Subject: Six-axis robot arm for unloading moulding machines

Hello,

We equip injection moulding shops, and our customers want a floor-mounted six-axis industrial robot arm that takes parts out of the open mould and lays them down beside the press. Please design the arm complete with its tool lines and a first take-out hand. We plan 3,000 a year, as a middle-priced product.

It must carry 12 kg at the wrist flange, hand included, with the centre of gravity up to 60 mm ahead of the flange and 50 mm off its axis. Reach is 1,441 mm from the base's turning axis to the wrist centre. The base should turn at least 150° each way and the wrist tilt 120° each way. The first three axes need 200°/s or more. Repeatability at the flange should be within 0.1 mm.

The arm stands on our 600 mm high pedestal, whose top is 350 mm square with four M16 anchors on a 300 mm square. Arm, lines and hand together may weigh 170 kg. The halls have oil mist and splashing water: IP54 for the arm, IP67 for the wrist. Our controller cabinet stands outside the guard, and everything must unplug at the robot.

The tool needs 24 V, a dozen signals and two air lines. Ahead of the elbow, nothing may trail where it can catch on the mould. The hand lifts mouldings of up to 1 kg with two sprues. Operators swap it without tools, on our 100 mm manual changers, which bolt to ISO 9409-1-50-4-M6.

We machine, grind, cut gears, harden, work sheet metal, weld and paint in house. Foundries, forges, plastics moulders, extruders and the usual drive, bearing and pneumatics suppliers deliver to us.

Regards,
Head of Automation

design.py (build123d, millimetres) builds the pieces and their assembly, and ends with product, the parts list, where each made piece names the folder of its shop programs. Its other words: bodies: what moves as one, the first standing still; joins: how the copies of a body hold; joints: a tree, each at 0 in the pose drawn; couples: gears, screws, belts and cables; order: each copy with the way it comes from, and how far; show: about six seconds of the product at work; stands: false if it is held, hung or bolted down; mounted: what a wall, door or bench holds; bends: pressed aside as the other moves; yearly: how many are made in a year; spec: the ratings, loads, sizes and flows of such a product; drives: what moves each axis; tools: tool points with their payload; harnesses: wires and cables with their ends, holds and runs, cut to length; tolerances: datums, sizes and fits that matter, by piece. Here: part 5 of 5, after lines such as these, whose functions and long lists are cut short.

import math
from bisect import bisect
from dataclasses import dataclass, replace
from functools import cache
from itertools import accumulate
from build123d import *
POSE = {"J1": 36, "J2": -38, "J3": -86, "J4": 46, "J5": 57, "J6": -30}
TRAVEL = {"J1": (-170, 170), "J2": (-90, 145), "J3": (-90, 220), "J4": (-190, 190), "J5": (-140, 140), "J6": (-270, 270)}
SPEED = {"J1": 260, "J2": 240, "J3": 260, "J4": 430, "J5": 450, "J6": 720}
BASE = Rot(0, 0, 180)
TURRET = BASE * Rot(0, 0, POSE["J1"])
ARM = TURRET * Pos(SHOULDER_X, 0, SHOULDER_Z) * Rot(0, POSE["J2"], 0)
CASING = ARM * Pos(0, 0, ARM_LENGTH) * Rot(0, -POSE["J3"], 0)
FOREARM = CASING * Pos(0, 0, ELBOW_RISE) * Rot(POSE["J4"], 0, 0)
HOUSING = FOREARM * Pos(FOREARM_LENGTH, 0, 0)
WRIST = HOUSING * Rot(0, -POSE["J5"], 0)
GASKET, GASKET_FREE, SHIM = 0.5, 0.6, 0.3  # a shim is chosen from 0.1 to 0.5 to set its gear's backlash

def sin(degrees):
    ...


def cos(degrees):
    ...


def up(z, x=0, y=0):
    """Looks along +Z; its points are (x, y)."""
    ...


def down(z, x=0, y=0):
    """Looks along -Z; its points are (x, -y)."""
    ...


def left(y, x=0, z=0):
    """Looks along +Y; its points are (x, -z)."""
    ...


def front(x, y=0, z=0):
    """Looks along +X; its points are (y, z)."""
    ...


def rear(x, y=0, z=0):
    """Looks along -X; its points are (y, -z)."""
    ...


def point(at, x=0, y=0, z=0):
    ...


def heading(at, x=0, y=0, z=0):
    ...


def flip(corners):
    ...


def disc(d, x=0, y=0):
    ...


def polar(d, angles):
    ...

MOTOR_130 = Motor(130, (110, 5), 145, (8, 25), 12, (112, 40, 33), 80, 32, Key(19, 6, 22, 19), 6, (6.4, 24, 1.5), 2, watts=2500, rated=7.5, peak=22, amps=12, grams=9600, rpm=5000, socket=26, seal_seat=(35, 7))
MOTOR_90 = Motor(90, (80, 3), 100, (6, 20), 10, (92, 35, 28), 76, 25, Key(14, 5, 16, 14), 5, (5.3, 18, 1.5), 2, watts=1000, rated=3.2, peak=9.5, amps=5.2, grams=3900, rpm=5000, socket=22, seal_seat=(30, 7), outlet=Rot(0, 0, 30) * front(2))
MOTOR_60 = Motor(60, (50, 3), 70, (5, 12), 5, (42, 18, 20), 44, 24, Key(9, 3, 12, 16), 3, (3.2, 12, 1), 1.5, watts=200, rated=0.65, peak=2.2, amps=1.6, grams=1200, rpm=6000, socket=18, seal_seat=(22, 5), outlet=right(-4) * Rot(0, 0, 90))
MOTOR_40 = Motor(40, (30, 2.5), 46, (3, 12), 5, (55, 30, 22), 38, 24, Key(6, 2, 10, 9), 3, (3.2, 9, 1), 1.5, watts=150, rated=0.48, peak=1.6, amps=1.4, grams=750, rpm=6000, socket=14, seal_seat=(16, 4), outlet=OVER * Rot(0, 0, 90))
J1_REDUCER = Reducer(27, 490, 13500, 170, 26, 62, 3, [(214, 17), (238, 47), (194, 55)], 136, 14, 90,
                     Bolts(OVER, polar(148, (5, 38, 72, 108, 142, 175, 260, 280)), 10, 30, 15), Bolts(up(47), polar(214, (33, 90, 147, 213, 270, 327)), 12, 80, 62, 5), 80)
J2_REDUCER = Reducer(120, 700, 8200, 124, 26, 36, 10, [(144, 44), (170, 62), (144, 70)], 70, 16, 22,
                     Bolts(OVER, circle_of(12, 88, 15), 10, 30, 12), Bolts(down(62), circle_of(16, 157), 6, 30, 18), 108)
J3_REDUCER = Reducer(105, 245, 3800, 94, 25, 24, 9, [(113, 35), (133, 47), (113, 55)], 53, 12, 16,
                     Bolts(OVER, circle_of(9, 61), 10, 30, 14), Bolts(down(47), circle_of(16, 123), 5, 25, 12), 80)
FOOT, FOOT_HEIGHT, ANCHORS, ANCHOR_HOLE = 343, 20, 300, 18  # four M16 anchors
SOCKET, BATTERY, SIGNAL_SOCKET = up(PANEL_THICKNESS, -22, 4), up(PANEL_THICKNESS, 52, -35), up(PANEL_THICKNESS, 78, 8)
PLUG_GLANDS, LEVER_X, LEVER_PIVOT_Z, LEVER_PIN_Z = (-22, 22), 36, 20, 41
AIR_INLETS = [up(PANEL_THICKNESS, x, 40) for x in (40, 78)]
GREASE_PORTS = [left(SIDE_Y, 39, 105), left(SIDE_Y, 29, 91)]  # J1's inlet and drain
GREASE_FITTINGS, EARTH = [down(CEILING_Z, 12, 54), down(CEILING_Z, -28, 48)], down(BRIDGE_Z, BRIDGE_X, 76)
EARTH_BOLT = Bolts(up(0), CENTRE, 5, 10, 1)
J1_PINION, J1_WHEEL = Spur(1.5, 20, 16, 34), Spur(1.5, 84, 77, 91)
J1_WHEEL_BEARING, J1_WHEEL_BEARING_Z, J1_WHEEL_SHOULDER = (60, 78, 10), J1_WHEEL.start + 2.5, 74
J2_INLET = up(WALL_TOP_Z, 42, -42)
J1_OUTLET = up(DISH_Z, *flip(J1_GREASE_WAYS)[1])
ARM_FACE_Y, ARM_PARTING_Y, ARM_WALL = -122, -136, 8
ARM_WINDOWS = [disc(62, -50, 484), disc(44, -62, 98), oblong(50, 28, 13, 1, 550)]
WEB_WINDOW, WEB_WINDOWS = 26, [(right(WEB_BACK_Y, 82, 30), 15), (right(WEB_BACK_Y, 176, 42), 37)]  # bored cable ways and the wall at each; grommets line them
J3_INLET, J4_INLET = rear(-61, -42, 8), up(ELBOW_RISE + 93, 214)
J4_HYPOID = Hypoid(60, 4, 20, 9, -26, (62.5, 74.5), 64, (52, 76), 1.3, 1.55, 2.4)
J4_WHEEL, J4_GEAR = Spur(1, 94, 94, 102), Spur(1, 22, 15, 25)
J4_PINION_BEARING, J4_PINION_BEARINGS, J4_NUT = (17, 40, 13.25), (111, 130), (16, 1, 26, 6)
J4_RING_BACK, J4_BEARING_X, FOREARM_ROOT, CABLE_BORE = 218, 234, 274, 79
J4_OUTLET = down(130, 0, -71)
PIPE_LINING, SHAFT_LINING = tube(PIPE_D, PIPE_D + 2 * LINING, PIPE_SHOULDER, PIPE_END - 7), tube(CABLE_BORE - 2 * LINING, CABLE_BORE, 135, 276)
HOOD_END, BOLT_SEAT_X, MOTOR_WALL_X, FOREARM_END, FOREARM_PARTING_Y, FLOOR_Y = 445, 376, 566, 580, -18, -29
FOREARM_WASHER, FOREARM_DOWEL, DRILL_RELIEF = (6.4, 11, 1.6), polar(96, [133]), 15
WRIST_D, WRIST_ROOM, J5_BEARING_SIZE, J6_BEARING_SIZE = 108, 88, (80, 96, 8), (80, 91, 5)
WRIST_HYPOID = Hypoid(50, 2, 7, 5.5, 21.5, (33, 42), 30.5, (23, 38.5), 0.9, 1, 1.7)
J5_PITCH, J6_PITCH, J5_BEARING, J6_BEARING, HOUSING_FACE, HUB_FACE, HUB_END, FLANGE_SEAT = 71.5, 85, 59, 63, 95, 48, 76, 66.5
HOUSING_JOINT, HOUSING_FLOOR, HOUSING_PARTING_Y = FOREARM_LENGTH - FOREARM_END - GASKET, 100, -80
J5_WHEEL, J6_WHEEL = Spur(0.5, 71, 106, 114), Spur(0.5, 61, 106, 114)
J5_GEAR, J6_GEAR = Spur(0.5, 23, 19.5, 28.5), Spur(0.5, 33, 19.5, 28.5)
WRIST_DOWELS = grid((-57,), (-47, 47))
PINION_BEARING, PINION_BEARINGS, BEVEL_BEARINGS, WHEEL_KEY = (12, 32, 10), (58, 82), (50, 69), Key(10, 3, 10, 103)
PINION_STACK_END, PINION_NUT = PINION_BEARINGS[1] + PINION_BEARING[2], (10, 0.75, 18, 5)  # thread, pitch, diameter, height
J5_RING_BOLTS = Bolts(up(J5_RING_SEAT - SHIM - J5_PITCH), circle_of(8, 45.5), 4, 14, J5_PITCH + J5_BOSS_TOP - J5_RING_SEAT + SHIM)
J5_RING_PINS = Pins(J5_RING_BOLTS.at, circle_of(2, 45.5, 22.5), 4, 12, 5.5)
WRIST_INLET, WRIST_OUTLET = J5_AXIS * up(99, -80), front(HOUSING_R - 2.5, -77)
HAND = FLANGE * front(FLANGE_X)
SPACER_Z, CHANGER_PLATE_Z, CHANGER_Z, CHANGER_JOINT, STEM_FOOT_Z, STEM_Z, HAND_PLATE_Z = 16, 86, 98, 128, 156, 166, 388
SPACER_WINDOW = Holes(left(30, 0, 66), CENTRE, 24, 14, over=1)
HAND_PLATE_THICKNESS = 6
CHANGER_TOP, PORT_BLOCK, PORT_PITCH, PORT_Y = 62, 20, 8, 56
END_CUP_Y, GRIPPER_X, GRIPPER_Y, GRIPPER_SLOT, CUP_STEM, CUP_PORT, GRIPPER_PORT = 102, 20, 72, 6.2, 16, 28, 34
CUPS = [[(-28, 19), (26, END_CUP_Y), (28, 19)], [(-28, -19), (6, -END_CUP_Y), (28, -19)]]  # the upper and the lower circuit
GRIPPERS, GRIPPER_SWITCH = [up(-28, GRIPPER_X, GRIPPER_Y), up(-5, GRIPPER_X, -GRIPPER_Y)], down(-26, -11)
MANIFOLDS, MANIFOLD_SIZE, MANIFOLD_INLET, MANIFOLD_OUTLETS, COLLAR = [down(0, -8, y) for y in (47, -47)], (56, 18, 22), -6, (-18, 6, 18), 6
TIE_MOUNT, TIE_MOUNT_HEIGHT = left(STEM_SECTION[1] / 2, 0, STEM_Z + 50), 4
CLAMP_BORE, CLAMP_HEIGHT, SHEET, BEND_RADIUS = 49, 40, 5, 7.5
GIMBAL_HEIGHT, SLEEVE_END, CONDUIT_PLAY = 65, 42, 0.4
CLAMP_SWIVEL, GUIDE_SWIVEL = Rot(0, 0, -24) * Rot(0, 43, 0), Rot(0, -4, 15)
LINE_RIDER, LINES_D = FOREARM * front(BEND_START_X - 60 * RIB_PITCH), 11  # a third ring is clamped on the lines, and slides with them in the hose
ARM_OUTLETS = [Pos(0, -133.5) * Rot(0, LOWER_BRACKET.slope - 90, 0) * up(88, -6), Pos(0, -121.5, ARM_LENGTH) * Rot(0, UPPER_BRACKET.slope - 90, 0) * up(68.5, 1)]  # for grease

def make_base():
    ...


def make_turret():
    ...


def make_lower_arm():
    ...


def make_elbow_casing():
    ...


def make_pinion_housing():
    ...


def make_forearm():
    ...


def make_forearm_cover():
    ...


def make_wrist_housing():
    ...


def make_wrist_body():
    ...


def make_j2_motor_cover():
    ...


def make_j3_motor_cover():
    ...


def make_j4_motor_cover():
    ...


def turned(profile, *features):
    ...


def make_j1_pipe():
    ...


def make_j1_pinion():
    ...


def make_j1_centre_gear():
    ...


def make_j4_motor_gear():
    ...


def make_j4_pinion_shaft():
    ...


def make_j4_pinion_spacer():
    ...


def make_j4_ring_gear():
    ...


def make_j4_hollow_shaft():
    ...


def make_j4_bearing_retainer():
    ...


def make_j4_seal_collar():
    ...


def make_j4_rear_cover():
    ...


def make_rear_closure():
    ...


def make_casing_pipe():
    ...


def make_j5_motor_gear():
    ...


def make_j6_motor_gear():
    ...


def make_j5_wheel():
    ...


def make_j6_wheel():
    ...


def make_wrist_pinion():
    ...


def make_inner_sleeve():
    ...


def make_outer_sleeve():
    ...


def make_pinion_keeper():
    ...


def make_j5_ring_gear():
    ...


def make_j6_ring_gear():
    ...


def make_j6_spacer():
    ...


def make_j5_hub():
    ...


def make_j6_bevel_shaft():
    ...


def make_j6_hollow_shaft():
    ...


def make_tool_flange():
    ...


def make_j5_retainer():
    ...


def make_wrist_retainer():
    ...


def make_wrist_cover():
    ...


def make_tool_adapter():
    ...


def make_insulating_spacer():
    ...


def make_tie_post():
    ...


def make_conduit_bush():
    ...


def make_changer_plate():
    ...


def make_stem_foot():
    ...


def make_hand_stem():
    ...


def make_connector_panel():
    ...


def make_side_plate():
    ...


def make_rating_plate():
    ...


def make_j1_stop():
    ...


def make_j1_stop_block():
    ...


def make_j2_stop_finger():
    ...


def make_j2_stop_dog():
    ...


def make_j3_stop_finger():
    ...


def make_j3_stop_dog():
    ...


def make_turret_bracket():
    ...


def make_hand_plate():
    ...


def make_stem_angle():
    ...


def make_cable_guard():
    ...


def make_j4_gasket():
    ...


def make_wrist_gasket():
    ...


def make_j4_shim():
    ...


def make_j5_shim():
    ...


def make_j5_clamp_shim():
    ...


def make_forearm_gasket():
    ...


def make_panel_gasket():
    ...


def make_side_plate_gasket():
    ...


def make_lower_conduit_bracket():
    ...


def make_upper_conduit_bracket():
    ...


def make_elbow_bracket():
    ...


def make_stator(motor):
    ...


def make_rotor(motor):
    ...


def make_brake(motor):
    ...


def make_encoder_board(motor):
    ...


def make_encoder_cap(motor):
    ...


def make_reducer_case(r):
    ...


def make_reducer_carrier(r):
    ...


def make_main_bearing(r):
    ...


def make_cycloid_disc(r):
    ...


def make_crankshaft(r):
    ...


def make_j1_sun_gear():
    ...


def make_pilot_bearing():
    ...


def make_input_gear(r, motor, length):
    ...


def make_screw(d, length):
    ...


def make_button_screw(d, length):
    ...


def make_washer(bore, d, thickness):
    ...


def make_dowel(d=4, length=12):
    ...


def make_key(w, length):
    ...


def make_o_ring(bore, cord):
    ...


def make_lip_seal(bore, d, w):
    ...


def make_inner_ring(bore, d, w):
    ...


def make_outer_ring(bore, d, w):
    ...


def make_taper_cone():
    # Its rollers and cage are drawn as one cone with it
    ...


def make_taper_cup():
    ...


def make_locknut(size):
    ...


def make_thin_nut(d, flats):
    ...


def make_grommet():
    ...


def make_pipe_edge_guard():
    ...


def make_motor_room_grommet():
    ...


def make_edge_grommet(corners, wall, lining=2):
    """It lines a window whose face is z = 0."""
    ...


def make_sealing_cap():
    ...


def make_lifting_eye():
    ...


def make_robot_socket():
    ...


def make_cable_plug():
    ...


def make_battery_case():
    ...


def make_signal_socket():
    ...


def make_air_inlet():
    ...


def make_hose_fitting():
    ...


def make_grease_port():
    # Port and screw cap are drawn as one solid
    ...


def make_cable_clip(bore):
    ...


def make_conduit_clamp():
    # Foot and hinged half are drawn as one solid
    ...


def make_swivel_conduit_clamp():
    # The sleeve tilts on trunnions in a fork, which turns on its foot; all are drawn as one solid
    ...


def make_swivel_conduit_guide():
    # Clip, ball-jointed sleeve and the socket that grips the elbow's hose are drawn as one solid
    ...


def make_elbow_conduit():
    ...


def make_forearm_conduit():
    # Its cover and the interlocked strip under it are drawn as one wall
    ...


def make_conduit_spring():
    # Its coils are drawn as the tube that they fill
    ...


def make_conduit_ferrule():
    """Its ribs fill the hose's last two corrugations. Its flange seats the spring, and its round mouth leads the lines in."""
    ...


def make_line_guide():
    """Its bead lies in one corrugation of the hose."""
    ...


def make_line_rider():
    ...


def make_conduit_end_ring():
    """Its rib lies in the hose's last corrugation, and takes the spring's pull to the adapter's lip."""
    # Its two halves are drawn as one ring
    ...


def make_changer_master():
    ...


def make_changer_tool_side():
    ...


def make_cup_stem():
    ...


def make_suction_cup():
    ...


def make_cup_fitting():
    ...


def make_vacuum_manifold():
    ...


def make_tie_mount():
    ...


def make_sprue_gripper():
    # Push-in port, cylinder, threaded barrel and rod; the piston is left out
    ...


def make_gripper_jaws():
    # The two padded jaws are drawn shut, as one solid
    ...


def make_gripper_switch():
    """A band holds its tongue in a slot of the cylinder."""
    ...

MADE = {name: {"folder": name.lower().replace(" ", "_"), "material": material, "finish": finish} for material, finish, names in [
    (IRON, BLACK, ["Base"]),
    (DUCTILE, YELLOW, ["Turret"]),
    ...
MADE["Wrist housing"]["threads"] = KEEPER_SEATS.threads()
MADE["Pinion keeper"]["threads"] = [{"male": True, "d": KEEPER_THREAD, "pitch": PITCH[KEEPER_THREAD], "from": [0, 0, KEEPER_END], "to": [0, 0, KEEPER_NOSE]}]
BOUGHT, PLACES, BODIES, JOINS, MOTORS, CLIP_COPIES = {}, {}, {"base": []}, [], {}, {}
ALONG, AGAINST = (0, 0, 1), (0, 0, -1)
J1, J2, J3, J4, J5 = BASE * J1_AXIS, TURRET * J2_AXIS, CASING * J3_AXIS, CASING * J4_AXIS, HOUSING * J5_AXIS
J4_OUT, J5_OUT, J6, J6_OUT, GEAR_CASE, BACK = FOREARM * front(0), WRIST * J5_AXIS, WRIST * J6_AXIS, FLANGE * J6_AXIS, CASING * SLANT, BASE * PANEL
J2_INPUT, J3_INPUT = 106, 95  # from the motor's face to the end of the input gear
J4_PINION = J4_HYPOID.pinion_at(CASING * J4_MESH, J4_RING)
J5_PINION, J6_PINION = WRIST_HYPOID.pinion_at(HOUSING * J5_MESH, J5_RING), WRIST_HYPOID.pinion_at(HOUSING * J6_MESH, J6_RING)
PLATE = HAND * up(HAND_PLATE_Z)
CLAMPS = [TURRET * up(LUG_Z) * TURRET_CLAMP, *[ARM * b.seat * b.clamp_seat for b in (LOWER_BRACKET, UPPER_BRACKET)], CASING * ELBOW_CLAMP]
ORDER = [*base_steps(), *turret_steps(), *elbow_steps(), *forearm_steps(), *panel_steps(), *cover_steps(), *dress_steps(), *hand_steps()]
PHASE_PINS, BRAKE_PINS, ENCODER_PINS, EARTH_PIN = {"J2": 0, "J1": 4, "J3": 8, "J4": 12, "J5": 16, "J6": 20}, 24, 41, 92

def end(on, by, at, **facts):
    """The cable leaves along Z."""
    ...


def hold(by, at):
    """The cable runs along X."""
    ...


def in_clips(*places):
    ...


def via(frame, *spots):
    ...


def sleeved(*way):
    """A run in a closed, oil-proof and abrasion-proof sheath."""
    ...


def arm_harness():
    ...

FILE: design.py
def dress_pack():
    """The arch follows J3 from folded to right over backwards, on 220 mm as it stands and 50 at the end of the flip. The loop gives J2 its length."""
    def conduit(*way):
        return {"via": list(way), "cover": "conduit 37"}

    ports = [HAND * left(CHANGER_TOP, x, CHANGER_Z + 18) for x in (-16, 16, 0)]
    ends = {"signals": end("Signal socket-1", "lead", BACK * SIGNAL_SOCKET * down(-14), fitted_in_place=True), "changer": end("Changer master-1", "lead", ports[2])}
    cables = [{"kind": "light grey 6x0.14 robot cable", "d": 3.8, "from": "signals", "to": "changer", "amps": amps} for amps in (1, 0.1, 0.1)]
    def service_loop(y, z):
        return via(BASE, (-105, y, z), (-72, y / 2 - 6, z - 6), (-100, -8, 104), (-134, -9, 62))

    runs = [["signals", 330, *service_loop(-78, 112), "tool lines"], ["window", 112, point(HAND, 0, 88, 90), "changer"]]
    for k, (inlet, port) in enumerate(zip(AIR_INLETS, ports), 1):
        ends |= {f"inlet {k}": end(f"Air inlet-{k}", "fitting", BACK * inlet * down(-12)), f"port {k}": end("Changer master-1", "fitting", port)}
        cables.append({"kind": "white PU hose", "d": 4, "from": f"inlet {k}", "to": f"port {k}"})
        runs += [[f"inlet {k}", 300 + 20 * k, *service_loop(-6 - 37 * k, 141), "tool lines"], ["window", 118, point(HAND, 24 * k - 36, 90, 90), f"port {k}"]]
    turret, lower, upper, guide = (at * up(height) for at, height in zip(CLAMPS, (CLAMP_HEIGHT, CLAMP_HEIGHT, GIMBAL_HEIGHT, CLAMP_HEIGHT)))
    holds = in_clips("tool lines") | {
        "turret": hold("Conduit clamp-1", turret), "lower": hold("Conduit clamp-2", lower), "upper": hold("Swivel conduit clamp-1", upper * CLAMP_SWIVEL),
        "waist": {"at": point(TURRET, -17, 12, 308), "along": heading(TURRET, -cos(66), 0, sin(66))}, "guide": hold("Swivel conduit guide-1", guide * GUIDE_SWIVEL),
        "rider": hold("Line rider-1", LINE_RIDER * Rot(0, -90, 0)), "window": hold("Hose grommet-1", HAND * SPACER_WINDOW.at * up(-5) * Rot(0, -90, 0))}
    runs += [
        ["tool lines", 355, *via(BASE, (-30, -10, 46), (-8, -10, 110), (-6, -10, 200)), "waist"], conduit("waist", 167, *via(TURRET, (-74, 12, 361)), "turret"),
        conduit("turret", 1355, *via(TURRET, (-248, 10, 335), (-320, 0, 265), (-372, -26, 168), (-392, -66, 73), (-376, -120, -10), (-314, -178, -52), (-236, -220, -12), (-188, -224, 100), (-162, -194, 229), (-162, -150, 393)), "lower"),
        conduit("lower", 304, *via(ARM, (-206, -112, 395)), "upper"),
        # The arch is cut for the whole flip of J3, and leans out over the lower arm, clear of the elbow
        conduit("upper", 1435, *via(CASING, (108, -301, -246), (153, -457, -238), (176, -566, -185), (116, -579, -85), (16, -535, 36), (-68, -476, 148), (-123, -387, 222), (-147, -244, 233), (-124, -91, 208)), "guide"),
        # The guide clamps only the conduit, and the rider slides and turns: the lines' slack, here in a long spiral, and their twist are shared from the arch to the tool
        sleeved("guide", 390, *[point(J4_OUT, *polar(28, [90 * k])[0], 5 + 24 * k) for k in range(11)], "rider"),
        sleeved("rider", 570, *via(FOREARM, (476, 0, 0), (596, 0, 0), (680, 0, 5)), *via(WRIST, (40, 0, 0), (100, 0, -8)), "window"),
    ]
    return {"name": "Dress pack", "after": "Changer master-1", "ends": ends, "holds": holds, "runs": runs, "cables": cables}


def hose(name, start, finish, length, *way, d=6, **facts):
    ends = {label: end(on, "fitting", at) for label, (on, at) in (("from", start), ("to", finish))}
    return {"name": name, "ends": ends, "runs": [["from", length, *way, "to"]], "cables": [{"kind": "white PU hose", "d": d, "from": "from", "to": "to"}], **facts}


def grease_hoses():
    for k, (outside, inside, length) in enumerate(zip(GREASE_PORTS, GREASE_FITTINGS, (98, 125)), 1):
        yield hose(f"Grease hose {k}", (f"Grease port-{k}", BASE * outside * down(-12)), (f"Hose fitting-{k}", BASE * inside * up(15)), length, after="Earth screw-1")


def cut_length(*spots):
    """A hose that is led through these spots is cut a little longer than the straight lines between them."""
    return round(1.03 * sum(math.dist(a, b) for a, b in zip(spots, spots[1:])))


def hand_lines():
    """Each end of the plate has a vacuum hose to its manifold, and an air hose and a switch lead to its sprue gripper. One tie holds all six to the stem."""
    tie, ends, runs, cables = point(HAND * TIE_MOUNT, z=TIE_MOUNT_HEIGHT + 6.5), {}, [], []
    ways = [[(-8, 52, 290)], [(4, 58, 275)], [(-6, 62, 275)],
            [(-18, 12, 260), (-18, -32, 305)], [(-16, 8, 255), (-8, -42, 295)], [(-22, 8, 260), (-14, -46, 305)]]
    for k, (manifold, gripper) in enumerate(zip(MANIFOLDS, GRIPPERS), 1):
        for line, kind, d, by, on, at in (("vacuum", "white PU hose", 6, "fitting", "Vacuum manifold", manifold * up(MANIFOLD_SIZE[2] + COLLAR, MANIFOLD_INLET)),
                                          ("air", "white PU hose", 4, "fitting", "Sprue gripper", gripper * down(-GRIPPER_PORT)),
                                          ("switch", "white 2x0.14 sensor cable", 3, "lead", "Gripper switch", gripper * GRIPPER_SWITCH)):
            port, unit_end, way = f"{line} port {k}", f"{line} {k}", via(HAND, *ways[len(cables)])
            ends |= {port: end("Changer tool side-1", by, HAND * up(CHANGER_JOINT + PORT_BLOCK, (2.5 - len(cables)) * PORT_PITCH, PORT_Y)), unit_end: end(f"{on}-{k}", by, PLATE * at)}
            runs += [[port, cut_length(ends[port]["at"], tie) + 1, "tie"], ["tie", cut_length(tie, *way, ends[unit_end]["at"]), *way, unit_end]]
            cables.append({"kind": kind, "d": d, "from": port, "to": unit_end, **({"amps": 0.02} if by == "lead" else {})})
    return {"name": "Hand", "ends": ends, "holds": {"tie": {"tie": "Tie mount-1", "at": tie, "along": heading(HAND, z=1)}}, "runs": runs, "cables": cables}


def cup_hoses():
    """A short loop leads from a manifold to each suction cup."""
    pairs = [(k, PLATE * manifold * up(MANIFOLD_SIZE[2] + COLLAR, outlet), PLATE * down(HAND_PLATE_THICKNESS - CUP_PORT, *cup))
             for k, (manifold, circuit) in enumerate(zip(MANIFOLDS, CUPS), 1) for outlet, cup in zip(MANIFOLD_OUTLETS, circuit)]
    for n, (k, outlet, cup) in enumerate(pairs, 1):
        span = math.dist(point(outlet), point(cup))
        crown = [(a + b) / 2 for a, b in zip(point(outlet, z=0.4 * span + 14), point(cup, z=0.4 * span + 14))]
        yield hose(f"Cup hose {n}", (f"Vacuum manifold-{k}", outlet), (f"Cup fitting-{n}", cup), round(span + 42), crown, d=4)


def controller_cables():
    for name, x, d, amps in zip(("Encoder cable", "Power cable"), PLUG_GLANDS, (12, 16), (1, MOTOR_130.amps)):
        gland = BACK * SOCKET * up(124, x)
        yield {"name": name, "ends": {"plug": end("Robot socket-1", f"heavy-duty {EARTH_PIN}", gland, drawn="Cable plug-1", amps=16),
                                      "cabinet": {"by": "open", "at": point(gland, 0, -100, 70), "out": heading(gland, y=1)}},
               "runs": [["plug", 142, "cabinet"]], "cables": [{"kind": "dark grey robot cable", "d": d, "from": "plug", "to": "cabinet", "amps": amps}]}


HARNESSES = [arm_harness(), dress_pack(), *grease_hoses(), hand_lines(), *cup_hoses(), *controller_cables()]

if __name__ == "__main__":
    assembly = Compound(children=[
        PLACES["Base"][0] * make_base(),  # Base-1
        PLACES["Lip seal 60x72x8"][0] * make_lip_seal(60, 72, 8),  # Lip seal 60x72x8-1
        PLACES["J1 sun gear"][0] * make_j1_sun_gear(),  # J1 sun gear-1
        PLACES["J1 reducer case"][0] * make_reducer_case(J1_REDUCER),  # J1 reducer case-1
        PLACES["J1 reducer carrier"][0] * make_reducer_carrier(J1_REDUCER),  # J1 reducer carrier-1

        *[at * make_main_bearing(J1_REDUCER) for at in PLACES["J1 main bearing"]],  # J1 main bearing
        *[at * make_cycloid_disc(J1_REDUCER) for at in PLACES["J1 cycloid disc"]],  # J1 cycloid disc
        *[at * make_crankshaft(J1_REDUCER) for at in PLACES["J1 crankshaft"]],  # J1 crankshaft
        PLACES["J1 reducer seal"][0] * make_lip_seal(J1_REDUCER.carrier, J1_REDUCER.carrier + 6, 5),  # J1 reducer seal-1
        PLACES["O-ring 190.4x2"][0] * make_o_ring(190.4, 2),  # O-ring 190.4x2-1
        *[at * make_o_ring(80, 2) for at in PLACES["O-ring 80x2"]],  # O-ring 80x2
        PLACES["O-ring 8x2"][0] * make_o_ring(8, 2),  # O-ring 8x2-1
        PLACES["J1 centre gear"][0] * make_j1_centre_gear(),  # J1 centre gear-1
        PLACES["Inner ring 60x78x10"][0] * make_inner_ring(*J1_WHEEL_BEARING),  # Inner ring 60x78x10-1
        PLACES["Outer ring 60x78x10"][0] * make_outer_ring(*J1_WHEEL_BEARING),  # Outer ring 60x78x10-1
        *[at * make_screw(5, 16) for at in PLACES["Screw M5x16"]],  # Screw M5x16
        *[at * make_screw(12, 80) for at in PLACES["Screw M12x80"]],  # Screw M12x80
        PLACES["J1 pipe"][0] * make_j1_pipe(),  # J1 pipe-1
        *[at * make_stator(MOTOR_90) for at in PLACES["Motor 90 stator"]],  # Motor 90 stator
        *[at * make_rotor(MOTOR_90) for at in PLACES["Motor 90 rotor"]],  # Motor 90 rotor
        *[at * make_lip_seal(*MOTOR_90.seal) for at in PLACES["Motor 90 shaft seal"]],  # Motor 90 shaft seal
        *[at * make_brake(MOTOR_90) for at in PLACES["Motor 90 brake"]],  # Motor 90 brake
        *[at * make_encoder_board(MOTOR_90) for at in PLACES["Motor 90 encoder board"]],  # Motor 90 encoder board
        *[at * make_encoder_cap(MOTOR_90) for at in PLACES["Motor 90 encoder cap"]],  # Motor 90 encoder cap
        *[at * make_o_ring(82, 2) for at in PLACES["O-ring 82x2"]],  # O-ring 82x2
        *[at * make_key(5, 16) for at in PLACES["Key 5x16"]],  # Key 5x16
        PLACES["J1 pinion"][0] * make_j1_pinion(),  # J1 pinion-1
        *[at * make_washer(5.3, 18, 1.5) for at in PLACES["Washer 5.3x18x1.5"]],  # Washer 5.3x18x1.5
        *[at * make_screw(5, 20) for at in PLACES["Screw M5x20"]],  # Screw M5x20
        *[at * make_screw(6, 20) for at in PLACES["Sealing screw M6x20"]],  # Sealing screw M6x20
        PLACES["Cable clip 17"][0] * make_cable_clip(17),  # Cable clip 17-1
        PLACES["Cable clip 10"][0] * make_cable_clip(10),  # Cable clip 10-1
        *[at * make_button_screw(5, 10) for at in PLACES["Button screw M5x10"]],  # Button screw M5x10
        *[at * make_cable_clip(12) for at in PLACES["Cable clip 12"]],  # Cable clip 12
        PLACES["Side plate gasket"][0] * make_side_plate_gasket(),  # Side plate gasket-1
        PLACES["Side plate"][0] * make_side_plate(),  # Side plate-1
        *[at * make_hose_fitting() for at in PLACES["Hose fitting"]],  # Hose fitting
        *[at * make_grease_port() for at in PLACES["Grease port"]],  # Grease port
        *[at * make_screw(EARTH_BOLT.d, EARTH_BOLT.length) for at in PLACES["Earth screw"]],  # Earth screw
        PLACES["Rating plate"][0] * make_rating_plate(),  # Rating plate-1
        PLACES["Turret"][0] * make_turret(),  # Turret-1
        *[at * make_screw(10, 30) for at in PLACES["Screw M10x30"]],  # Screw M10x30
        *[at * make_lifting_eye() for at in PLACES["Lifting eye"]],  # Lifting eye
        PLACES["J1 stop"][0] * make_j1_stop(),  # J1 stop-1
        PLACES["J1 stop block"][0] * make_j1_stop_block(),  # J1 stop block-1
        *[at * make_screw(16, 50) for at in PLACES["Screw M16x50"]],  # Screw M16x50
        *[at * make_dowel(10, 40) for at in PLACES["Dowel 10x40"]],  # Dowel 10x40
        PLACES["J2 stop finger"][0] * make_j2_stop_finger(),  # J2 stop finger-1
        *[at * make_screw(12, 40) for at in PLACES["Screw M12x40"]],  # Screw M12x40
        PLACES["Cable clip 15"][0] * make_cable_clip(15),  # Cable clip 15-1
        *[at * make_cable_clip(13) for at in PLACES["Cable clip 13"]],  # Cable clip 13
        *[at * make_washer(6.2, 10, 1) for at in PLACES["Sealing washer 6.2x10x1"]],  # Sealing washer 6.2x10x1
        *[at * make_screw(6, 8) for at in PLACES["Screw M6x8"]],  # Screw M6x8
        PLACES["Lower arm"][0] * make_lower_arm(),  # Lower arm-1
        PLACES["Round window grommet"][0] * make_edge_grommet(flip(ARM_WINDOWS[1]), ARM_WALL),  # Round window grommet-1
        PLACES["Oval window grommet"][0] * make_edge_grommet(flip(ARM_WINDOWS[2]), ARM_WALL),  # Oval window grommet-1
        PLACES["J2 pilot bearing"][0] * make_pilot_bearing(),  # J2 pilot bearing-1
        PLACES["J2 reducer case"][0] * make_reducer_case(J2_REDUCER),  # J2 reducer case-1
        PLACES["J2 reducer carrier"][0] * make_reducer_carrier(J2_REDUCER),  # J2 reducer carrier-1
        *[at * make_main_bearing(J2_REDUCER) for at in PLACES["J2 main bearing"]],  # J2 main bearing
        *[at * make_cycloid_disc(J2_REDUCER) for at in PLACES["J2 cycloid disc"]],  # J2 cycloid disc
        *[at * make_crankshaft(J2_REDUCER) for at in PLACES["J2 crankshaft"]],  # J2 crankshaft
        PLACES["J2 reducer seal"][0] * make_lip_seal(J2_REDUCER.carrier, J2_REDUCER.carrier + 6, 5),  # J2 reducer seal-1
        PLACES["O-ring 140.4x2"][0] * make_o_ring(140.4, 2),  # O-ring 140.4x2-1
        PLACES["O-ring 108x2"][0] * make_o_ring(108, 2),  # O-ring 108x2-1
        PLACES["J2 stop dog"][0] * make_j2_stop_dog(),  # J2 stop dog-1
        *[at * make_dowel(8, 50) for at in PLACES["Dowel 8x50"]],  # Dowel 8x50
        *[at * make_screw(6, 55) for at in PLACES["Screw M6x55"]],  # Screw M6x55
        *[at * make_screw(6, 30) for at in PLACES["Screw M6x30"]],  # Screw M6x30
        PLACES["J3 pilot bearing"][0] * make_pilot_bearing(),  # J3 pilot bearing-1
        PLACES["J3 reducer case"][0] * make_reducer_case(J3_REDUCER),  # J3 reducer case-1
        PLACES["J3 reducer carrier"][0] * make_reducer_carrier(J3_REDUCER),  # J3 reducer carrier-1
        *[at * make_main_bearing(J3_REDUCER) for at in PLACES["J3 main bearing"]],  # J3 main bearing
        *[at * make_cycloid_disc(J3_REDUCER) for at in PLACES["J3 cycloid disc"]],  # J3 cycloid disc
        *[at * make_crankshaft(J3_REDUCER) for at in PLACES["J3 crankshaft"]],  # J3 crankshaft
        PLACES["J3 reducer seal"][0] * make_lip_seal(J3_REDUCER.carrier, J3_REDUCER.carrier + 6, 5),  # J3 reducer seal-1
        PLACES["O-ring 109.4x2"][0] * make_o_ring(109.4, 2),  # O-ring 109.4x2-1
        PLACES["J3 stop dog"][0] * make_j3_stop_dog(),  # J3 stop dog-1
        *[at * make_dowel(6, 30) for at in PLACES["Dowel 6x30"]],  # Dowel 6x30
        *[at * make_screw(5, 45) for at in PLACES["Screw M5x45"]],  # Screw M5x45
        *[at * make_screw(5, 30) for at in PLACES["Screw M5x30"]],  # Screw M5x30
        *[at * make_button_screw(6, 8) for at in PLACES["Button screw M6x8"]],  # Button screw M6x8
        PLACES["Motor 130 stator"][0] * make_stator(MOTOR_130),  # Motor 130 stator-1
        PLACES["Motor 130 rotor"][0] * make_rotor(MOTOR_130),  # Motor 130 rotor-1
        PLACES["Motor 130 shaft seal"][0] * make_lip_seal(*MOTOR_130.seal),  # Motor 130 shaft seal-1
        PLACES["Motor 130 brake"][0] * make_brake(MOTOR_130),  # Motor 130 brake-1
        PLACES["Motor 130 encoder board"][0] * make_encoder_board(MOTOR_130),  # Motor 130 encoder board-1
        PLACES["Motor 130 encoder cap"][0] * make_encoder_cap(MOTOR_130),  # Motor 130 encoder cap-1
        PLACES["O-ring 112x2"][0] * make_o_ring(112, 2),  # O-ring 112x2-1
        PLACES["Key 6x22"][0] * make_key(6, 22),  # Key 6x22-1
        PLACES["J2 input gear"][0] * make_input_gear(J2_REDUCER, MOTOR_130, J2_INPUT),  # J2 input gear-1
        *[at * make_screw(6, 85) for at in PLACES["Screw M6x85"]],  # Screw M6x85
        *[at * make_screw(8, 25) for at in PLACES["Sealing screw M8x25"]],  # Sealing screw M8x25
        PLACES["Elbow casing"][0] * make_elbow_casing(),  # Elbow casing-1
        PLACES["Inner ring 110x135x12"][0] * make_inner_ring(110, 135, 12),  # Inner ring 110x135x12-1
        PLACES["Outer ring 110x135x12"][0] * make_outer_ring(110, 135, 12),  # Outer ring 110x135x12-1
        PLACES["J4 bearing retainer"][0] * make_j4_bearing_retainer(),  # J4 bearing retainer-1
        *[at * make_screw(4, 12) for at in PLACES["Screw M4x12"]],  # Screw M4x12
        PLACES["J4 hollow shaft"][0] * make_j4_hollow_shaft(),  # J4 hollow shaft-1
        PLACES["J4 shim"][0] * make_j4_shim(),  # J4 shim-1
        PLACES["J4 ring gear"][0] * make_j4_ring_gear(),  # J4 ring gear-1
        *[at * make_screw(5, 10) for at in PLACES["Screw M5x10"]],  # Screw M5x10
        PLACES["Lip seal 120x140x8"][0] * make_lip_seal(120, 140, 8),  # Lip seal 120x140x8-1
        PLACES["J4 seal collar"][0] * make_j4_seal_collar(),  # J4 seal collar-1
        PLACES["O-ring 106.4x2"][0] * make_o_ring(106.4, 2),  # O-ring 106.4x2-1
        PLACES["J4 gasket"][0] * make_j4_gasket(),  # J4 gasket-1
        PLACES["Pinion housing"][0] * make_pinion_housing(),  # Pinion housing-1
        *[at * make_taper_cone() for at in PLACES["Inner ring 17x40x13.25"]],  # Inner ring 17x40x13.25
        *[at * make_taper_cup() for at in PLACES["Outer ring 17x40x13.25"]],  # Outer ring 17x40x13.25
        PLACES["J4 pinion shaft"][0] * make_j4_pinion_shaft(),  # J4 pinion shaft-1
        PLACES["J4 pinion spacer"][0] * make_j4_pinion_spacer(),  # J4 pinion spacer-1
        PLACES["Locknut"][0] * make_locknut(J4_NUT),  # Locknut-1
        PLACES["Sealing cap"][0] * make_sealing_cap(),  # Sealing cap-1
        PLACES["Motor 60 stator"][0] * make_stator(MOTOR_60),  # Motor 60 stator-1
        PLACES["Motor 60 rotor"][0] * make_rotor(MOTOR_60),  # Motor 60 rotor-1
        PLACES["Motor 60 shaft seal"][0] * make_lip_seal(*MOTOR_60.seal),  # Motor 60 shaft seal-1
        PLACES["Motor 60 brake"][0] * make_brake(MOTOR_60),  # Motor 60 brake-1
        PLACES["Motor 60 encoder board"][0] * make_encoder_board(MOTOR_60),  # Motor 60 encoder board-1
        PLACES["Motor 60 encoder cap"][0] * make_encoder_cap(MOTOR_60),  # Motor 60 encoder cap-1
        PLACES["O-ring 52x1.5"][0] * make_o_ring(52, 1.5),  # O-ring 52x1.5-1
        PLACES["Key 3x12"][0] * make_key(3, 12),  # Key 3x12-1
        PLACES["J4 motor gear"][0] * make_j4_motor_gear(),  # J4 motor gear-1
        PLACES["Washer 3.2x12x1"][0] * make_washer(3.2, 12, 1),  # Washer 3.2x12x1-1
        *[at * make_screw(3, 8) for at in PLACES["Screw M3x8"]],  # Screw M3x8
        *[at * make_screw(5, 12) for at in PLACES["Sealing screw M5x12"]],  # Sealing screw M5x12
        *[at * make_dowel() for at in PLACES["Dowel"]],  # Dowel
        PLACES["J4 rear cover"][0] * make_j4_rear_cover(),  # J4 rear cover-1
        PLACES["Lip seal 85x100x8"][0] * make_lip_seal(85, 100, 8),  # Lip seal 85x100x8-1
        PLACES["O-ring 158.4x2"][0] * make_o_ring(158.4, 2),  # O-ring 158.4x2-1
        PLACES["Rear closure"][0] * make_rear_closure(),  # Rear closure-1
        PLACES["Casing pipe"][0] * make_casing_pipe(),  # Casing pipe-1
        PLACES["Pipe lining"][0] * turned(PIPE_LINING),  # Pipe lining-1
        PLACES["Shaft lining"][0] * turned(SHAFT_LINING),  # Shaft lining-1
        PLACES["Pipe edge guard"][0] * make_pipe_edge_guard(),  # Pipe edge guard-1
        *[at * make_grommet() for at in PLACES["Grommet"]],  # Grommet
        *[at * make_screw(4, 10) for at in PLACES["Screw M4x10"]],  # Screw M4x10
        PLACES["Sealing washer 8.2x12x1"][0] * make_washer(8.2, 12, 1),  # Sealing washer 8.2x12x1-1
        PLACES["Screw M8x12"][0] * make_screw(8, 12),  # Screw M8x12-1
        PLACES["Cable clip 6"][0] * make_cable_clip(6),  # Cable clip 6-1
        PLACES["J3 stop finger"][0] * make_j3_stop_finger(),  # J3 stop finger-1
        *[at * make_dowel(8, 36) for at in PLACES["Dowel 8x36"]],  # Dowel 8x36
        *[at * make_screw(8, 35) for at in PLACES["Screw M8x35"]],  # Screw M8x35
        PLACES["Cable guard"][0] * make_cable_guard(),  # Cable guard-1
        PLACES["J3 lead grommet"][0] * make_edge_grommet(disc(WEB_WINDOW), WEB_WINDOWS[0][1] + 1.5),  # J3 lead grommet-1
        PLACES["J4 lead grommet"][0] * make_edge_grommet(disc(WEB_WINDOW), WEB_WINDOWS[1][1] + 1.5),  # J4 lead grommet-1
        *[at * make_button_screw(4, 10) for at in PLACES["Button screw M4x10"]],  # Button screw M4x10
        PLACES["J3 input gear"][0] * make_input_gear(J3_REDUCER, MOTOR_90, J3_INPUT),  # J3 input gear-1
        PLACES["Screw M5x80"][0] * make_screw(5, 80),  # Screw M5x80-1
        PLACES["Forearm"][0] * make_forearm(),  # Forearm-1
        *[at * make_washer(*FOREARM_WASHER) for at in PLACES["Forearm washer"]],  # Forearm washer
        PLACES["Motor room grommet"][0] * make_motor_room_grommet(),  # Motor room grommet-1
        *[at * make_screw(6, 115) for at in PLACES["Screw M6x115"]],  # Screw M6x115
        *[at * make_cable_clip(5) for at in PLACES["Cable clip 5"]],  # Cable clip 5
        PLACES["Wrist housing"][0] * make_wrist_housing(),  # Wrist housing-1
        PLACES["Inner ring 80x96x8"][0] * make_inner_ring(*J5_BEARING_SIZE),  # Inner ring 80x96x8-1
        PLACES["Outer ring 80x96x8"][0] * make_outer_ring(*J5_BEARING_SIZE),  # Outer ring 80x96x8-1
        PLACES["O-ring 96x1.5"][0] * make_o_ring(96, 1.5),  # O-ring 96x1.5-1
        PLACES["J5 retainer"][0] * make_j5_retainer(),  # J5 retainer-1
        PLACES["Inner ring 80x91x5"][0] * make_inner_ring(*J6_BEARING_SIZE),  # Inner ring 80x91x5-1
        PLACES["Outer ring 80x91x5"][0] * make_outer_ring(*J6_BEARING_SIZE),  # Outer ring 80x91x5-1
        PLACES["O-ring 91x1.5"][0] * make_o_ring(91, 1.5),  # O-ring 91x1.5-1
        PLACES["Wrist retainer"][0] * make_wrist_retainer(),  # Wrist retainer-1
        *[at * make_lip_seal(83, 92, 4) for at in PLACES["Lip seal 83x92x4"]],  # Lip seal 83x92x4
        PLACES["Wrist body"][0] * make_wrist_body(),  # Wrist body-1
        PLACES["Lip seal 61x68x4"][0] * make_lip_seal(61, 68, 4),  # Lip seal 61x68x4-1
        PLACES["J6 hollow shaft"][0] * make_j6_hollow_shaft(),  # J6 hollow shaft-1
        PLACES["O-ring 76x1.5"][0] * make_o_ring(76, 1.5),  # O-ring 76x1.5-1
        PLACES["Tool flange"][0] * make_tool_flange(),  # Tool flange-1
        PLACES["J6 bevel shaft"][0] * make_j6_bevel_shaft(),  # J6 bevel shaft-1
        PLACES["Mitre shim"][0] * make_washer(17, 21, SHIM),  # Mitre shim-1
        PLACES["O-ring 89x1.5"][0] * make_o_ring(89, 1.5),  # O-ring 89x1.5-1
        PLACES["J5 hub"][0] * make_j5_hub(),  # J5 hub-1
        *[at * make_inner_ring(17, 30, 7) for at in PLACES["Inner ring 17x30x7"]],  # Inner ring 17x30x7
        *[at * make_outer_ring(17, 30, 7) for at in PLACES["Outer ring 17x30x7"]],  # Outer ring 17x30x7
        PLACES["J6 spacer"][0] * make_j6_spacer(),  # J6 spacer-1
        *[at * make_screw(3, 10) for at in PLACES["Screw M3x10"]],  # Screw M3x10
        PLACES["J6 shim"][0] * make_washer(16, 22, SHIM),  # J6 shim-1
        PLACES["Key 5x12"][0] * make_key(5, 12),  # Key 5x12-1
        PLACES["J5 clamp shim"][0] * make_j5_clamp_shim(),  # J5 clamp shim-1
        PLACES["J5 shim"][0] * make_j5_shim(),  # J5 shim-1
        PLACES["J5 ring gear"][0] * make_j5_ring_gear(),  # J5 ring gear-1
        *[at * make_dowel(4, 12) for at in PLACES["Dowel 4x12"]],  # Dowel 4x12
        *[at * make_screw(4, 14) for at in PLACES["Screw M4x14"]],  # Screw M4x14
        *[at * make_wrist_pinion() for at in PLACES["Wrist pinion"]],  # Wrist pinion
        *[at * make_inner_ring(*PINION_BEARING) for at in PLACES["Inner ring 12x32x10"]],  # Inner ring 12x32x10
        *[at * make_outer_ring(*PINION_BEARING) for at in PLACES["Outer ring 12x32x10"]],  # Outer ring 12x32x10
        *[at * make_inner_sleeve() for at in PLACES["Inner sleeve"]],  # Inner sleeve
        *[at * make_outer_sleeve() for at in PLACES["Outer sleeve"]],  # Outer sleeve
        *[at * make_key(3, 10) for at in PLACES["Key 3x10"]],  # Key 3x10
        *[at * make_pinion_keeper() for at in PLACES["Pinion keeper"]],  # Pinion keeper
        *[at * make_locknut(PINION_NUT) for at in PLACES["Pinion nut"]],  # Pinion nut
        *[at * make_button_screw(3, 8) for at in PLACES["Button screw M3x8"]],  # Button screw M3x8
        PLACES["J5 wheel"][0] * make_j5_wheel(),  # J5 wheel-1
        PLACES["J6 wheel"][0] * make_j6_wheel(),  # J6 wheel-1
        PLACES["J6 ring gear"][0] * make_j6_ring_gear(),  # J6 ring gear-1
        PLACES["Washer 6.4x24x1.5"][0] * make_washer(6.4, 24, 1.5),  # Washer 6.4x24x1.5-1
        PLACES["Button screw M6x12"][0] * make_button_screw(6, 12),  # Button screw M6x12-1
        PLACES["Wrist cover"][0] * make_wrist_cover(),  # Wrist cover-1
        PLACES["O-ring 85.4x1.5"][0] * make_o_ring(85.4, 1.5),  # O-ring 85.4x1.5-1
        PLACES["Wrist gasket"][0] * make_wrist_gasket(),  # Wrist gasket-1
        *[at * make_screw(5, 25) for at in PLACES["Screw M5x25"]],  # Screw M5x25
        *[at * make_stator(MOTOR_40) for at in PLACES["Motor 40 stator"]],  # Motor 40 stator
        *[at * make_rotor(MOTOR_40) for at in PLACES["Motor 40 rotor"]],  # Motor 40 rotor
        *[at * make_lip_seal(*MOTOR_40.seal) for at in PLACES["Motor 40 shaft seal"]],  # Motor 40 shaft seal
        *[at * make_brake(MOTOR_40) for at in PLACES["Motor 40 brake"]],  # Motor 40 brake
        *[at * make_encoder_board(MOTOR_40) for at in PLACES["Motor 40 encoder board"]],  # Motor 40 encoder board
        *[at * make_encoder_cap(MOTOR_40) for at in PLACES["Motor 40 encoder cap"]],  # Motor 40 encoder cap
        *[at * make_o_ring(32, 1.5) for at in PLACES["O-ring 32x1.5"]],  # O-ring 32x1.5
        *[at * make_key(2, 10) for at in PLACES["Key 2x10"]],  # Key 2x10
        PLACES["J5 motor gear"][0] * make_j5_motor_gear(),  # J5 motor gear-1
        *[at * make_washer(3.2, 9, 1) for at in PLACES["Washer 3.2x9x1"]],  # Washer 3.2x9x1
        *[at * make_screw(3, 12) for at in PLACES["Screw M3x12"]],  # Screw M3x12
        *[at * make_screw(3, 12) for at in PLACES["Sealing screw M3x12"]],  # Sealing screw M3x12
        PLACES["J6 motor gear"][0] * make_j6_motor_gear(),  # J6 motor gear-1
        PLACES["Panel gasket"][0] * make_panel_gasket(),  # Panel gasket-1
        PLACES["Connector panel"][0] * make_connector_panel(),  # Connector panel-1
        PLACES["Robot socket"][0] * make_robot_socket(),  # Robot socket-1
        PLACES["Cable plug"][0] * make_cable_plug(),  # Cable plug-1
        *[at * make_screw(4, 8) for at in PLACES["Screw M4x8"]],  # Screw M4x8
        PLACES["Battery case"][0] * make_battery_case(),  # Battery case-1
        *[at * make_air_inlet() for at in PLACES["Air inlet"]],  # Air inlet
        PLACES["Signal socket"][0] * make_signal_socket(),  # Signal socket-1
        *[at * make_thin_nut(12, 17) for at in PLACES["Bulkhead nut"]],  # Bulkhead nut
        *[at * make_screw(5, 12) for at in PLACES["Screw M5x12"]],  # Screw M5x12
        PLACES["Forearm gasket"][0] * make_forearm_gasket(),  # Forearm gasket-1
        PLACES["Forearm cover"][0] * make_forearm_cover(),  # Forearm cover-1
        PLACES["J4 motor cover"][0] * make_j4_motor_cover(),  # J4 motor cover-1
        PLACES["J3 motor cover"][0] * make_j3_motor_cover(),  # J3 motor cover-1
        *[at * make_button_screw(4, 12) for at in PLACES["Button screw M4x12"]],  # Button screw M4x12
        PLACES["J2 motor cover"][0] * make_j2_motor_cover(),  # J2 motor cover-1
        PLACES["Turret bracket"][0] * make_turret_bracket(),  # Turret bracket-1
        *[at * make_conduit_clamp() for at in PLACES["Conduit clamp"]],  # Conduit clamp
        *[at * make_screw(6, 20) for at in PLACES["Screw M6x20"]],  # Screw M6x20
        *[at * make_screw(6, 16) for at in PLACES["Screw M6x16"]],  # Screw M6x16
        PLACES["Lower conduit bracket"][0] * make_lower_conduit_bracket(),  # Lower conduit bracket-1
        PLACES["Upper conduit bracket"][0] * make_upper_conduit_bracket(),  # Upper conduit bracket-1
        PLACES["Swivel conduit clamp"][0] * make_swivel_conduit_clamp(),  # Swivel conduit clamp-1
        PLACES["Elbow bracket"][0] * make_elbow_bracket(),  # Elbow bracket-1
        PLACES["Swivel conduit guide"][0] * make_swivel_conduit_guide(),  # Swivel conduit guide-1
        PLACES["Forearm conduit"][0] * make_forearm_conduit(),  # Forearm conduit-1
        PLACES["Elbow conduit"][0] * make_elbow_conduit(),  # Elbow conduit-1
        PLACES["Conduit bush"][0] * make_conduit_bush(),  # Conduit bush-1
        PLACES["Conduit spring"][0] * make_conduit_spring(),  # Conduit spring-1
        PLACES["Conduit ferrule"][0] * make_conduit_ferrule(),  # Conduit ferrule-1
        *[at * make_line_guide() for at in PLACES["Line guide"]],  # Line guide
        PLACES["Line rider"][0] * make_line_rider(),  # Line rider-1
        PLACES["Tool adapter"][0] * make_tool_adapter(),  # Tool adapter-1
        *[at * make_screw(4, 16) for at in PLACES["Screw M4x16"]],  # Screw M4x16
        PLACES["Conduit end ring"][0] * make_conduit_end_ring(),  # Conduit end ring-1
        PLACES["Insulating spacer"][0] * make_insulating_spacer(),  # Insulating spacer-1
        PLACES["Hose grommet"][0] * make_edge_grommet(disc(SPACER_WINDOW.d), LINES_D, 7),  # Hose grommet-1
        *[at * make_tie_post() for at in PLACES["Tie post"]],  # Tie post
        PLACES["Changer plate"][0] * make_changer_plate(),  # Changer plate-1
        PLACES["Changer master"][0] * make_changer_master(),  # Changer master-1
        *[at * make_screw(6, 25) for at in PLACES["Screw M6x25"]],  # Screw M6x25
        PLACES["Stem foot"][0] * make_stem_foot(),  # Stem foot-1
        PLACES["Hand stem"][0] * make_hand_stem(),  # Hand stem-1
        PLACES["Changer tool side"][0] * make_changer_tool_side(),  # Changer tool side-1
        PLACES["Hand plate"][0] * make_hand_plate(),  # Hand plate-1
        *[at * make_sprue_gripper() for at in PLACES["Sprue gripper"]],  # Sprue gripper
        *[at * make_suction_cup() for at in PLACES["Suction cup"]],  # Suction cup
        *[at * make_cup_stem() for at in PLACES["Cup stem"]],  # Cup stem
        *[at * make_thin_nut(8, 13) for at in PLACES["Cup nut"]],  # Cup nut
        *[at * make_cup_fitting() for at in PLACES["Cup fitting"]],  # Cup fitting
        *[at * make_vacuum_manifold() for at in PLACES["Vacuum manifold"]],  # Vacuum manifold
        *[at * make_gripper_jaws() for at in PLACES["Gripper jaws"]],  # Gripper jaws
        *[at * make_gripper_switch() for at in PLACES["Gripper switch"]],  # Gripper switch
        *[at * make_thin_nut(12, 17) for at in PLACES["Gripper nut"]],  # Gripper nut
        PLACES["Tie mount"][0] * make_tie_mount(),  # Tie mount-1
        *[at * make_stem_angle() for at in PLACES["Stem angle"]],  # Stem angle
    ])


def hinge(name, on, moves, at, way=ALONG):
    travel = {"range": [end - POSE[name] for end in TRAVEL[name]]} if name in TRAVEL else {}
    return {"name": name, "type": "hinge", "on": on, "moves": moves, "at": point(at), "axis": heading(at, *way), **travel}


def couple(follows, drive, ratio, follower, driver, **facts):
    return {"follows": follows, "drive": drive, "ratio": ratio, "between": [follower, driver], **facts}


def drive(axis, ratio, efficiency, limit=math.inf, **facts):
    """Torques at the joint: the motor's through the gearing, and no more than the gearing bears: its limit without end, twice that at the peak."""
    motor = MOTORS[axis]
    return {"joint": axis, "by": [motor["stator"], motor["rotor"]], "rated": int(min(motor["kind"].rated * ratio * efficiency, limit)),
            "peak": int(min(motor["kind"].peak * ratio * efficiency, 2 * limit)), "speed": SPEED[axis], "brake": True, **facts}


def flow(of, inlet, outlet):
    """A gear room is filled at 1 bar at most, with its outlet open."""
    return {"of": of, "bar": 1, "in": point(inlet, z=-12), "out": point(outlet, z=-8), "bore": 2}


def true_positions(face, points):
    """Dowel holes that can't be reamed at assembly, being blind or in a hardened gear, are held to their places instead."""
    return {"features": [{"at": point(face, x, y, -1.5), "position": 0.02} for x, y in points]}


def move_to(seconds, *angles):
    return {"move": {axis: angle - POSE[axis] for axis, angle in zip(POSE, angles)}, "seconds": seconds}


J1_SPUR, J4_SPUR, J5_SPUR, J6_SPUR = (wheel.teeth / gear.teeth for wheel, gear in ((J1_WHEEL, J1_PINION), (J4_WHEEL, J4_GEAR), (J5_WHEEL, J5_GEAR), (J6_WHEEL, J6_GEAR)))

product = {
    "name": "Six-axis industrial robot arm, 12 kg, 1441 mm",
    "yearly": 3000,
    "pieces": MADE | BOUGHT,
    "bodies": BODIES,
    "joins": JOINS,
    "joints": [
        hinge("J1", "base", "turret", J1 * up(30), AGAINST),
        hinge("J2", "turret", "lower arm", J2 * up(40), AGAINST),
        hinge("J3", "lower arm", "elbow", J3 * up(34)),
        hinge("J4", "elbow", "forearm", J4 * up(J4_BEARING_X + 6)),
        hinge("J5", "forearm", "wrist", J5 * up(J5_BEARING + 2.5)),
        hinge("J6", "wrist", "flange", J6 * up(J6_BEARING - 2.5)),
        hinge("J1 centre gear", "base", "J1 centre gear", J1 * up(49), AGAINST),
        hinge("J4 pinion", "elbow", "J4 pinion", J4_PINION * up(127)),
        hinge("J5 pinion", "forearm", "J5 pinion", J5_PINION * up(73)),
        hinge("J6 pinion", "forearm", "J6 pinion", J6_PINION * up(73)),
        hinge("J6 bevel", "wrist", "J6 bevel", J5_OUT * up(61)),
        *[hinge(f"{axis} rotor", body, f"{axis} rotor", MOTORS[axis]["at"] * up(-20)) for axis, body in zip(POSE, ("base", "turret", "elbow", "elbow", "forearm", "forearm"))],
    ],

    "couples": [
        couple("J1 centre gear", "J1", J1_REDUCER.ratio, "J1 sun gear-1", "J1 reducer carrier-1", unit=True),
        couple("J1 rotor", "J1 centre gear", -J1_SPUR, "J1 pinion-1", "J1 centre gear-1"),
        couple("J2 rotor", "J2", J2_REDUCER.ratio, "J2 input gear-1", "J2 pilot bearing-1", unit=True),
        couple("J3 rotor", "J3", J3_REDUCER.ratio, "J3 input gear-1", "J3 crankshaft-1", unit=True),
        couple("J4 pinion", "J4", -J4_HYPOID.ratio, "J4 pinion shaft-1", "J4 ring gear-1", starts=J4_HYPOID.starts, left=True),
        couple("J4 rotor", "J4 pinion", J4_SPUR, "J4 motor gear-1", "J4 pinion shaft-1"),
        couple("J5 pinion", "J5", WRIST_HYPOID.ratio, "Wrist pinion-1", "J5 ring gear-1", starts=WRIST_HYPOID.starts),
        couple("J5 rotor", "J5 pinion", J5_SPUR, "J5 motor gear-1", "J5 wheel-1"),
        couple("J6 bevel", "J6", -1, "J6 bevel shaft-1", "J6 hollow shaft-1"),
        # The J6 ring gear turns with J5 too, so its pinion follows the sum of both; the controller adds J5's share
        couple("J6 pinion", "J6 bevel", -WRIST_HYPOID.ratio, "Wrist pinion-2", "J6 ring gear-1", starts=WRIST_HYPOID.starts),
        couple("J6 rotor", "J6 pinion", J6_SPUR, "J6 motor gear-1", "J6 wheel-1"),
    ],
    "drives": [
        drive("J1", J1_REDUCER.ratio * J1_SPUR, 0.8, J1_REDUCER.rated),
        drive("J2", J2_REDUCER.ratio, 0.8, J2_REDUCER.rated),
        drive("J3", J3_REDUCER.ratio, 0.8, J3_REDUCER.rated),
        drive("J4", J4_HYPOID.ratio * J4_SPUR, 0.8),
        drive("J5", WRIST_HYPOID.ratio * J5_SPUR, 0.73, 27),
        drive("J6", WRIST_HYPOID.ratio * J6_SPUR, 0.72, 13, **{"with": "J5"}),
    ],
    "bends": [["Forearm conduit-1", f"{name}-1"] for name in ("Wrist body", "J6 hollow shaft", "Tool flange", "Tool adapter", "Conduit end ring")],
    "tools": [{"on": "Tool flange-1", "at": point(HAND), "payload_kg": 12}],
    "harnesses": HARNESSES,
    "tolerances": {"together": [["J2 stop finger", "Turret"], ["J3 stop finger", "Elbow casing"], ["J2 stop dog", "Lower arm"], ["J3 stop dog", "Lower arm"],
                                ["Pinion housing", "Elbow casing"], ["J5 hub", "Wrist body"]],
                   "Forearm": true_positions(front(FOREARM_END), WRIST_DOWELS), "Wrist housing": true_positions(rear(-HOUSING_JOINT), WRIST_DOWELS),
                   "J5 hub": true_positions(up(J5_PITCH) * J5_RING_PINS.at, J5_RING_PINS.points), "J5 ring gear": true_positions(J5_RING_PINS.at * up(J5_RING_BOLTS.grip), J5_RING_PINS.points)},
    "order": ORDER,
    "show": [move_to(1.2, 14, -4, -47, 20, 45, -14), move_to(0.9, 30, -26, -62, 44, 46, -34), move_to(1.8, 135, 14, -2, 180, 74, 150),
             move_to(0.8, 135, 34, -16, 180, 40, 240), move_to(2, *POSE.values())],
    "stands": False,
    "mounted": ["Base-1"],
    "spec": {"grams": 151000, "mates": [["Base-1", f"holes {ANCHORS}"]],
             "flows": [flow("grease", BASE * GREASE_FITTINGS[0], TURRET * J1_OUTLET), flow("grease", TURRET * J2_INLET, ARM * ARM_OUTLETS[0]),
                       flow("grease", CASING * J3_INLET, ARM * ARM_OUTLETS[1]), flow("oil", CASING * J4_INLET, J4 * J4_OUTLET), flow("oil", HOUSING * WRIST_INLET, HOUSING * WRIST_OUTLET)]},
}
